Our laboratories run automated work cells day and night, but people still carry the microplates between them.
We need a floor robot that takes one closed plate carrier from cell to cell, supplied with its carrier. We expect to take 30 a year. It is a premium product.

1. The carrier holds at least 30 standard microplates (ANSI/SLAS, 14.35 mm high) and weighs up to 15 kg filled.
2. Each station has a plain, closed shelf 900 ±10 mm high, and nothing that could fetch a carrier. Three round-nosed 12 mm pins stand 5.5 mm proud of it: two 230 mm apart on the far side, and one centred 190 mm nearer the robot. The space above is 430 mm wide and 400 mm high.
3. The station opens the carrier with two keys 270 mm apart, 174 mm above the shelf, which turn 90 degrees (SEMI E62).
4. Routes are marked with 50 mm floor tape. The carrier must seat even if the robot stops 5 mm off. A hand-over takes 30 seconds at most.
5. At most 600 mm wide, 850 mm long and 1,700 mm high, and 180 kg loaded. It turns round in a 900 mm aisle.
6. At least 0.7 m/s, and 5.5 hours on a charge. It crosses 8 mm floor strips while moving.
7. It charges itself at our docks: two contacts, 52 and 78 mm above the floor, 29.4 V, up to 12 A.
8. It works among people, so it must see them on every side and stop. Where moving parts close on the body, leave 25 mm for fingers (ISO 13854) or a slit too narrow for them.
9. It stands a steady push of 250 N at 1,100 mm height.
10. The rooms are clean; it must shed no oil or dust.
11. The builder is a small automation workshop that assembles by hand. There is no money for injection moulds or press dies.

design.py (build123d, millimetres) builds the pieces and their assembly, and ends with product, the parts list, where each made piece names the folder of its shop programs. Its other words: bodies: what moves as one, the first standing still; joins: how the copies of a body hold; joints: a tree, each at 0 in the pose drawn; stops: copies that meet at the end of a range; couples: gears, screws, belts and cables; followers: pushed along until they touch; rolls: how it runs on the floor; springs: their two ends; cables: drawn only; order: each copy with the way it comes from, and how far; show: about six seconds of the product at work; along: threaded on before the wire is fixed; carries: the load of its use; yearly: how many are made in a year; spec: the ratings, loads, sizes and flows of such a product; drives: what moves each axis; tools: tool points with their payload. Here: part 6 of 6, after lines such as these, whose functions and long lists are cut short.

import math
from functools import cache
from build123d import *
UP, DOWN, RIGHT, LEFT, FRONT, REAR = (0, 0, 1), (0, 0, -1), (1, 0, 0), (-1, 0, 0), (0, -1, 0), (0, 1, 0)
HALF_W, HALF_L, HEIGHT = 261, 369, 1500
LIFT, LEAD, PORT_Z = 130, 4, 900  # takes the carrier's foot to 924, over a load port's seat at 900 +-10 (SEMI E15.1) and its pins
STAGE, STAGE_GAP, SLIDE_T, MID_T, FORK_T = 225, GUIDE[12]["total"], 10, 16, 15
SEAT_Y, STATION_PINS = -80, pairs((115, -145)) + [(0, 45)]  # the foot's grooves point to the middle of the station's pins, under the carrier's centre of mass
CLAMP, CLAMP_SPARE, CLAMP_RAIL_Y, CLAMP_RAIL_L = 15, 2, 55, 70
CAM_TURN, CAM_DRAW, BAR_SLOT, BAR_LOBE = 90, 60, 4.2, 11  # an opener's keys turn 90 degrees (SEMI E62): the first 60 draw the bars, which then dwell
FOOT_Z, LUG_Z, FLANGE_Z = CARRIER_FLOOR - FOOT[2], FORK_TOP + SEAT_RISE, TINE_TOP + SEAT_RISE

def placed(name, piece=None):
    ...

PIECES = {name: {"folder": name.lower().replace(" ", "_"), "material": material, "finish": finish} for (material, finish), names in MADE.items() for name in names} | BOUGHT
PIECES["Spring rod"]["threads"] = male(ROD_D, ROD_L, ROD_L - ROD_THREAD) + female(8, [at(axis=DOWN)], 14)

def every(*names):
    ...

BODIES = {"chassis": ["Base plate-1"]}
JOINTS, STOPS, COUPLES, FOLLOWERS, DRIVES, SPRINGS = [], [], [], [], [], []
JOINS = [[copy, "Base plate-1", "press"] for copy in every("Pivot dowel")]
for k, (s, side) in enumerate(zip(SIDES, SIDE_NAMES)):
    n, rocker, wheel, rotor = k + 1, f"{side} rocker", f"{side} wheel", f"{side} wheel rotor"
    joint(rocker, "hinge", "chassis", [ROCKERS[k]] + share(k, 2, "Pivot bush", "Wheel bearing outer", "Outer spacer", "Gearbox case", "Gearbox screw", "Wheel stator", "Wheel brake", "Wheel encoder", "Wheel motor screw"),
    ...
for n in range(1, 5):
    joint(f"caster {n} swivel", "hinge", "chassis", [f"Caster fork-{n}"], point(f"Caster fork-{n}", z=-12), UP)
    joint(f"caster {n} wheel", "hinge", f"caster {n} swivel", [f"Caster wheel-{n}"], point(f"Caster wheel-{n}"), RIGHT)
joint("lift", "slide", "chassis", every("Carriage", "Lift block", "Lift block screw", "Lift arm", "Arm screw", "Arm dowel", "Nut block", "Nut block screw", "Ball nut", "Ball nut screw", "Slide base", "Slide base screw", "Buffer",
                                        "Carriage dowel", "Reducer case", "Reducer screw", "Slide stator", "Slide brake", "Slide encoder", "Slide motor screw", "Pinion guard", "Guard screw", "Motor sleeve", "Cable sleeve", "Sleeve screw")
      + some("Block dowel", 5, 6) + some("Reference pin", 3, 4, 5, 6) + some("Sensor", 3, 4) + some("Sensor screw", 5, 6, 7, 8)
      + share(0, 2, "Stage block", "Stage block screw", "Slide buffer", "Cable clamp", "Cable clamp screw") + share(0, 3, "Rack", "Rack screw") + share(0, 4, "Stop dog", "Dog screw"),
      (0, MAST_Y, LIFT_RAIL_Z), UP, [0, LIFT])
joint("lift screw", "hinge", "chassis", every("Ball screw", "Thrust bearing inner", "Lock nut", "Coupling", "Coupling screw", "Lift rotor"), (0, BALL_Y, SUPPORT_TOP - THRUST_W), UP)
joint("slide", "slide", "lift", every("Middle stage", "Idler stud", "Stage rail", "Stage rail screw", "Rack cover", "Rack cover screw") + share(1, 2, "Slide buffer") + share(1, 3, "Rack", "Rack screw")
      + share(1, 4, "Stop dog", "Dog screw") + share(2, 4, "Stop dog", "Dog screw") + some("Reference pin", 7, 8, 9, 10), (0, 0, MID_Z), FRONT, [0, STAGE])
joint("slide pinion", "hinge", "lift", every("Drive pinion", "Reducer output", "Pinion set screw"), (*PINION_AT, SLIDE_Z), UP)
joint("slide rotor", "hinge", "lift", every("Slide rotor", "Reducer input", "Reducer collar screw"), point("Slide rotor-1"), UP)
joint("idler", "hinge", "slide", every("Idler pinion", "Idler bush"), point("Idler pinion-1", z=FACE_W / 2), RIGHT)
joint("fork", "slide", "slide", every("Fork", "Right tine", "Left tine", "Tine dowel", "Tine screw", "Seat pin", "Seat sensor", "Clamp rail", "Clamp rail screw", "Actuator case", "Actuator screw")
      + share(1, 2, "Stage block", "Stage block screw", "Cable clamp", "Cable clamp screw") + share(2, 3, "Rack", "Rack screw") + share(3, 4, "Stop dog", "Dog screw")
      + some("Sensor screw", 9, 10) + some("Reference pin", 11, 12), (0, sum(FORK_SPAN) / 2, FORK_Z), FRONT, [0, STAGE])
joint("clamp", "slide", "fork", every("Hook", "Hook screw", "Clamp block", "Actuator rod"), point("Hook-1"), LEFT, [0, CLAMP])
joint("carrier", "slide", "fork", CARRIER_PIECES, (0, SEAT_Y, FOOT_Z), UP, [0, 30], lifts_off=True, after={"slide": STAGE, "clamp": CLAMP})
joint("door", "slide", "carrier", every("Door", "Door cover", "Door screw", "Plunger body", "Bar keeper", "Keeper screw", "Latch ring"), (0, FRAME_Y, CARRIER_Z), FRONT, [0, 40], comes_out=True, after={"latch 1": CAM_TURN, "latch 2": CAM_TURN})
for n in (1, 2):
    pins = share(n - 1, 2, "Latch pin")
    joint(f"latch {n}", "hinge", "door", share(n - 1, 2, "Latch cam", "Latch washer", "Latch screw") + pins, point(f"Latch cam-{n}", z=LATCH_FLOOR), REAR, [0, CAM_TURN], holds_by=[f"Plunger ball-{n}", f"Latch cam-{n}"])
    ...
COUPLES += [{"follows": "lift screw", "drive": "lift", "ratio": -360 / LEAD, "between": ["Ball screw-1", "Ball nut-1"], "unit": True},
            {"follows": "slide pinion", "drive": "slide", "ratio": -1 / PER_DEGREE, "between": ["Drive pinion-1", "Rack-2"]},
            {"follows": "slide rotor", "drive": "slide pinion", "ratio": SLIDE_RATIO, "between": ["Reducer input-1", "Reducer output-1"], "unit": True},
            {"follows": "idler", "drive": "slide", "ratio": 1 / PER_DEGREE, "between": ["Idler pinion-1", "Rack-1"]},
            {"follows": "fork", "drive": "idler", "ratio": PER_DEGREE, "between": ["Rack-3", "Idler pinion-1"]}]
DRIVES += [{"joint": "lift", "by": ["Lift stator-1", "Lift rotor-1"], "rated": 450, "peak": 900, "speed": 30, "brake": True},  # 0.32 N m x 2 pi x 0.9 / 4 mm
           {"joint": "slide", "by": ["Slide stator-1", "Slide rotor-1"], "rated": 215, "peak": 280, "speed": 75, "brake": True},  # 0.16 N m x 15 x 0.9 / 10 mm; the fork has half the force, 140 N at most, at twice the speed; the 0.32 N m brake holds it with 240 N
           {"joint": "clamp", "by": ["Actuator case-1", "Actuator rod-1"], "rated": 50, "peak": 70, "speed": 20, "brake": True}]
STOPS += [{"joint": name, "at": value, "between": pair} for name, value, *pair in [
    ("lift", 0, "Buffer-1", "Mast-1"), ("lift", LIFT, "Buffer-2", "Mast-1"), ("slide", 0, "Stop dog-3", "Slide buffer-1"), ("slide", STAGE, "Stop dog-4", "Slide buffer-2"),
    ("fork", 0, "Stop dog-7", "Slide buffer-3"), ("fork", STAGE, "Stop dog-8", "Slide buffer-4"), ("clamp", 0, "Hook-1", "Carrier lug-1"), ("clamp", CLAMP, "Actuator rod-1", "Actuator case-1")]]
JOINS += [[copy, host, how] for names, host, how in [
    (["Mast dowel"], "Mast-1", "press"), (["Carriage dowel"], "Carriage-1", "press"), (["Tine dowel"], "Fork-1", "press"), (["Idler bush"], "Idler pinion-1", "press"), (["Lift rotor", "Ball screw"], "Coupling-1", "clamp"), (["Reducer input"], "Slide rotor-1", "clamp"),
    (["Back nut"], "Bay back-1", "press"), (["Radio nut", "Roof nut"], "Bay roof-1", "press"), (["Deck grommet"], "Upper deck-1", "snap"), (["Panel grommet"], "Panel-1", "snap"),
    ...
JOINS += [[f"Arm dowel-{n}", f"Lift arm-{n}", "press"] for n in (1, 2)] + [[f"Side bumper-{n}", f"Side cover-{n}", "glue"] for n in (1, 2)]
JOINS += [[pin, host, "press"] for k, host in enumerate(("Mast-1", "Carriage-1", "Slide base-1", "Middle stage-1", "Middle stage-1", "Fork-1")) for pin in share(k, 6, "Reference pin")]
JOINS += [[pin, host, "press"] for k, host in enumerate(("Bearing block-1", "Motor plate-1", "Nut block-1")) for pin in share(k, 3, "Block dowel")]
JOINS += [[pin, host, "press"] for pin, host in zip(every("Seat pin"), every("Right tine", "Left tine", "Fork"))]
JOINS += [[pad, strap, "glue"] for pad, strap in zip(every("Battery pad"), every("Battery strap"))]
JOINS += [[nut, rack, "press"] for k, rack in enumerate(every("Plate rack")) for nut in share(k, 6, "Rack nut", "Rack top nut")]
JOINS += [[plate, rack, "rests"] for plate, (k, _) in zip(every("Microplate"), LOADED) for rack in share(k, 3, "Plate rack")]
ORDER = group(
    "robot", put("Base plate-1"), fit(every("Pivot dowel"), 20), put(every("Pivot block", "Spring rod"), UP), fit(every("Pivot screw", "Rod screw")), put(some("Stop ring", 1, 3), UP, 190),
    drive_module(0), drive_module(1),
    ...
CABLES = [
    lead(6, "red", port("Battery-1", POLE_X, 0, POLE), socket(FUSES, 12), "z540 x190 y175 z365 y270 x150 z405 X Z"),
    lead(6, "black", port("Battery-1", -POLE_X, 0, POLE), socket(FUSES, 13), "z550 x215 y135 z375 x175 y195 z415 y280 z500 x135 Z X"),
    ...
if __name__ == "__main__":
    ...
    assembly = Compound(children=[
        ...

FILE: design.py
        *placed("Slide base screw"),  # Slide base screw
        *placed("Stage rail screw"),  # Stage rail screw
        *placed("Stage block screw"),  # Stage block screw
        *placed("Rack screw"),  # Rack screw
        *placed("Dog screw"),  # Dog screw
        *placed("Tine screw"),  # Tine screw
        *placed("Rack cover screw"),  # Rack cover screw
        *placed("Sleeve screw"),  # Sleeve screw
        *placed("Cable clamp screw"),  # Cable clamp screw
        *placed("Reducer screw"),  # Reducer screw
        *placed("Slide motor screw"),  # Slide motor screw
        *placed("Pinion set screw"),  # Pinion set screw
        *placed("Guard screw"),  # Guard screw
        *placed("Clamp rail screw"),  # Clamp rail screw
        *placed("Hook screw"),  # Hook screw
        *placed("Actuator screw"),  # Actuator screw
        *placed("Foot screw"),  # Foot screw
        *placed("Flange screw"),  # Flange screw
        *placed("Carrier lug screw"),  # Carrier lug screw
        *placed("Plate rack screw"),  # Plate rack screw
        *placed("Rack top screw"),  # Rack top screw
        *placed("Keeper screw"),  # Keeper screw
        *placed("Door screw"),  # Door screw
        *placed("Latch screw"),  # Latch screw
        *placed("Panel screw"),  # Panel screw
        *placed("Unit screw"),  # Unit screw
        *placed("Board screw"),  # Board screw
        *placed("Liner screw"),  # Liner screw
        *placed("Back screw"),  # Back screw
        *placed("Roof screw"),  # Roof screw
        *placed("Radio screw"),  # Radio screw
        *placed("Camera screw"),  # Camera screw
        *placed("Face block screw"),  # Face block screw
        *placed("Face screw"),  # Face screw
        *placed("Hood screw"),  # Hood screw
        *placed("Tail screw"),  # Tail screw
        *placed("Rib screw"),  # Rib screw
        *placed("Hood foot screw"),  # Hood foot screw
        *placed("Crown screw"),  # Crown screw
        *placed("Crown board screw"),  # Crown board screw
        *placed("Top light screw"),  # Top light screw
        *placed("Deck cover screw"),  # Deck cover screw
        *placed("Skirt screw"),  # Skirt screw
        *placed("Cover screw"),  # Cover screw
        *placed("Lamp screw"),  # Lamp screw
        *placed("Speaker screw"),  # Speaker screw
    ])

product = {
    "name": "Lab sample transport mobile robot",
    "yearly": 30,
    "pieces": PIECES, "bodies": BODIES, "joins": JOINS, "joints": JOINTS, "stops": STOPS, "couples": COUPLES, "followers": FOLLOWERS, "springs": SPRINGS,
    "drives": DRIVES, "cables": CABLES, "order": ORDER,
    "tools": [{"on": "Fork-1", "at": [0, SEAT_Y, FOOT_Z], "payload_kg": 15}],
    "carries": [{"on": every("Seat pin"), "newtons": 150}],
    "rolls": {"along": list(FRONT), "wheels": [["right wheel", "Tyre-1"], ["left wheel", "Tyre-2"]] + [[f"caster {n} wheel", f"Caster wheel-{n}"] for n in range(1, 5)]},
    "show": [{"move": {"roll": 500}, "seconds": 1.5}, {"move": {"lift": LIFT}, "seconds": 1}, {"move": {"slide": STAGE}, "seconds": 1.5},
             {"move": {"clamp": CLAMP}, "seconds": 0.5}, {"move": {"lift": PORT_Z - FOOT_Z}, "seconds": 1}, {"move": {"latch 1": CAM_TURN, "latch 2": CAM_TURN}, "seconds": 0.5}],
    "spec": {"size": [2 * HALF_W, 2 * HALF_L, HEIGHT], "grams": 155000, "volts": 25.2, "run_hours": 5.5},
}
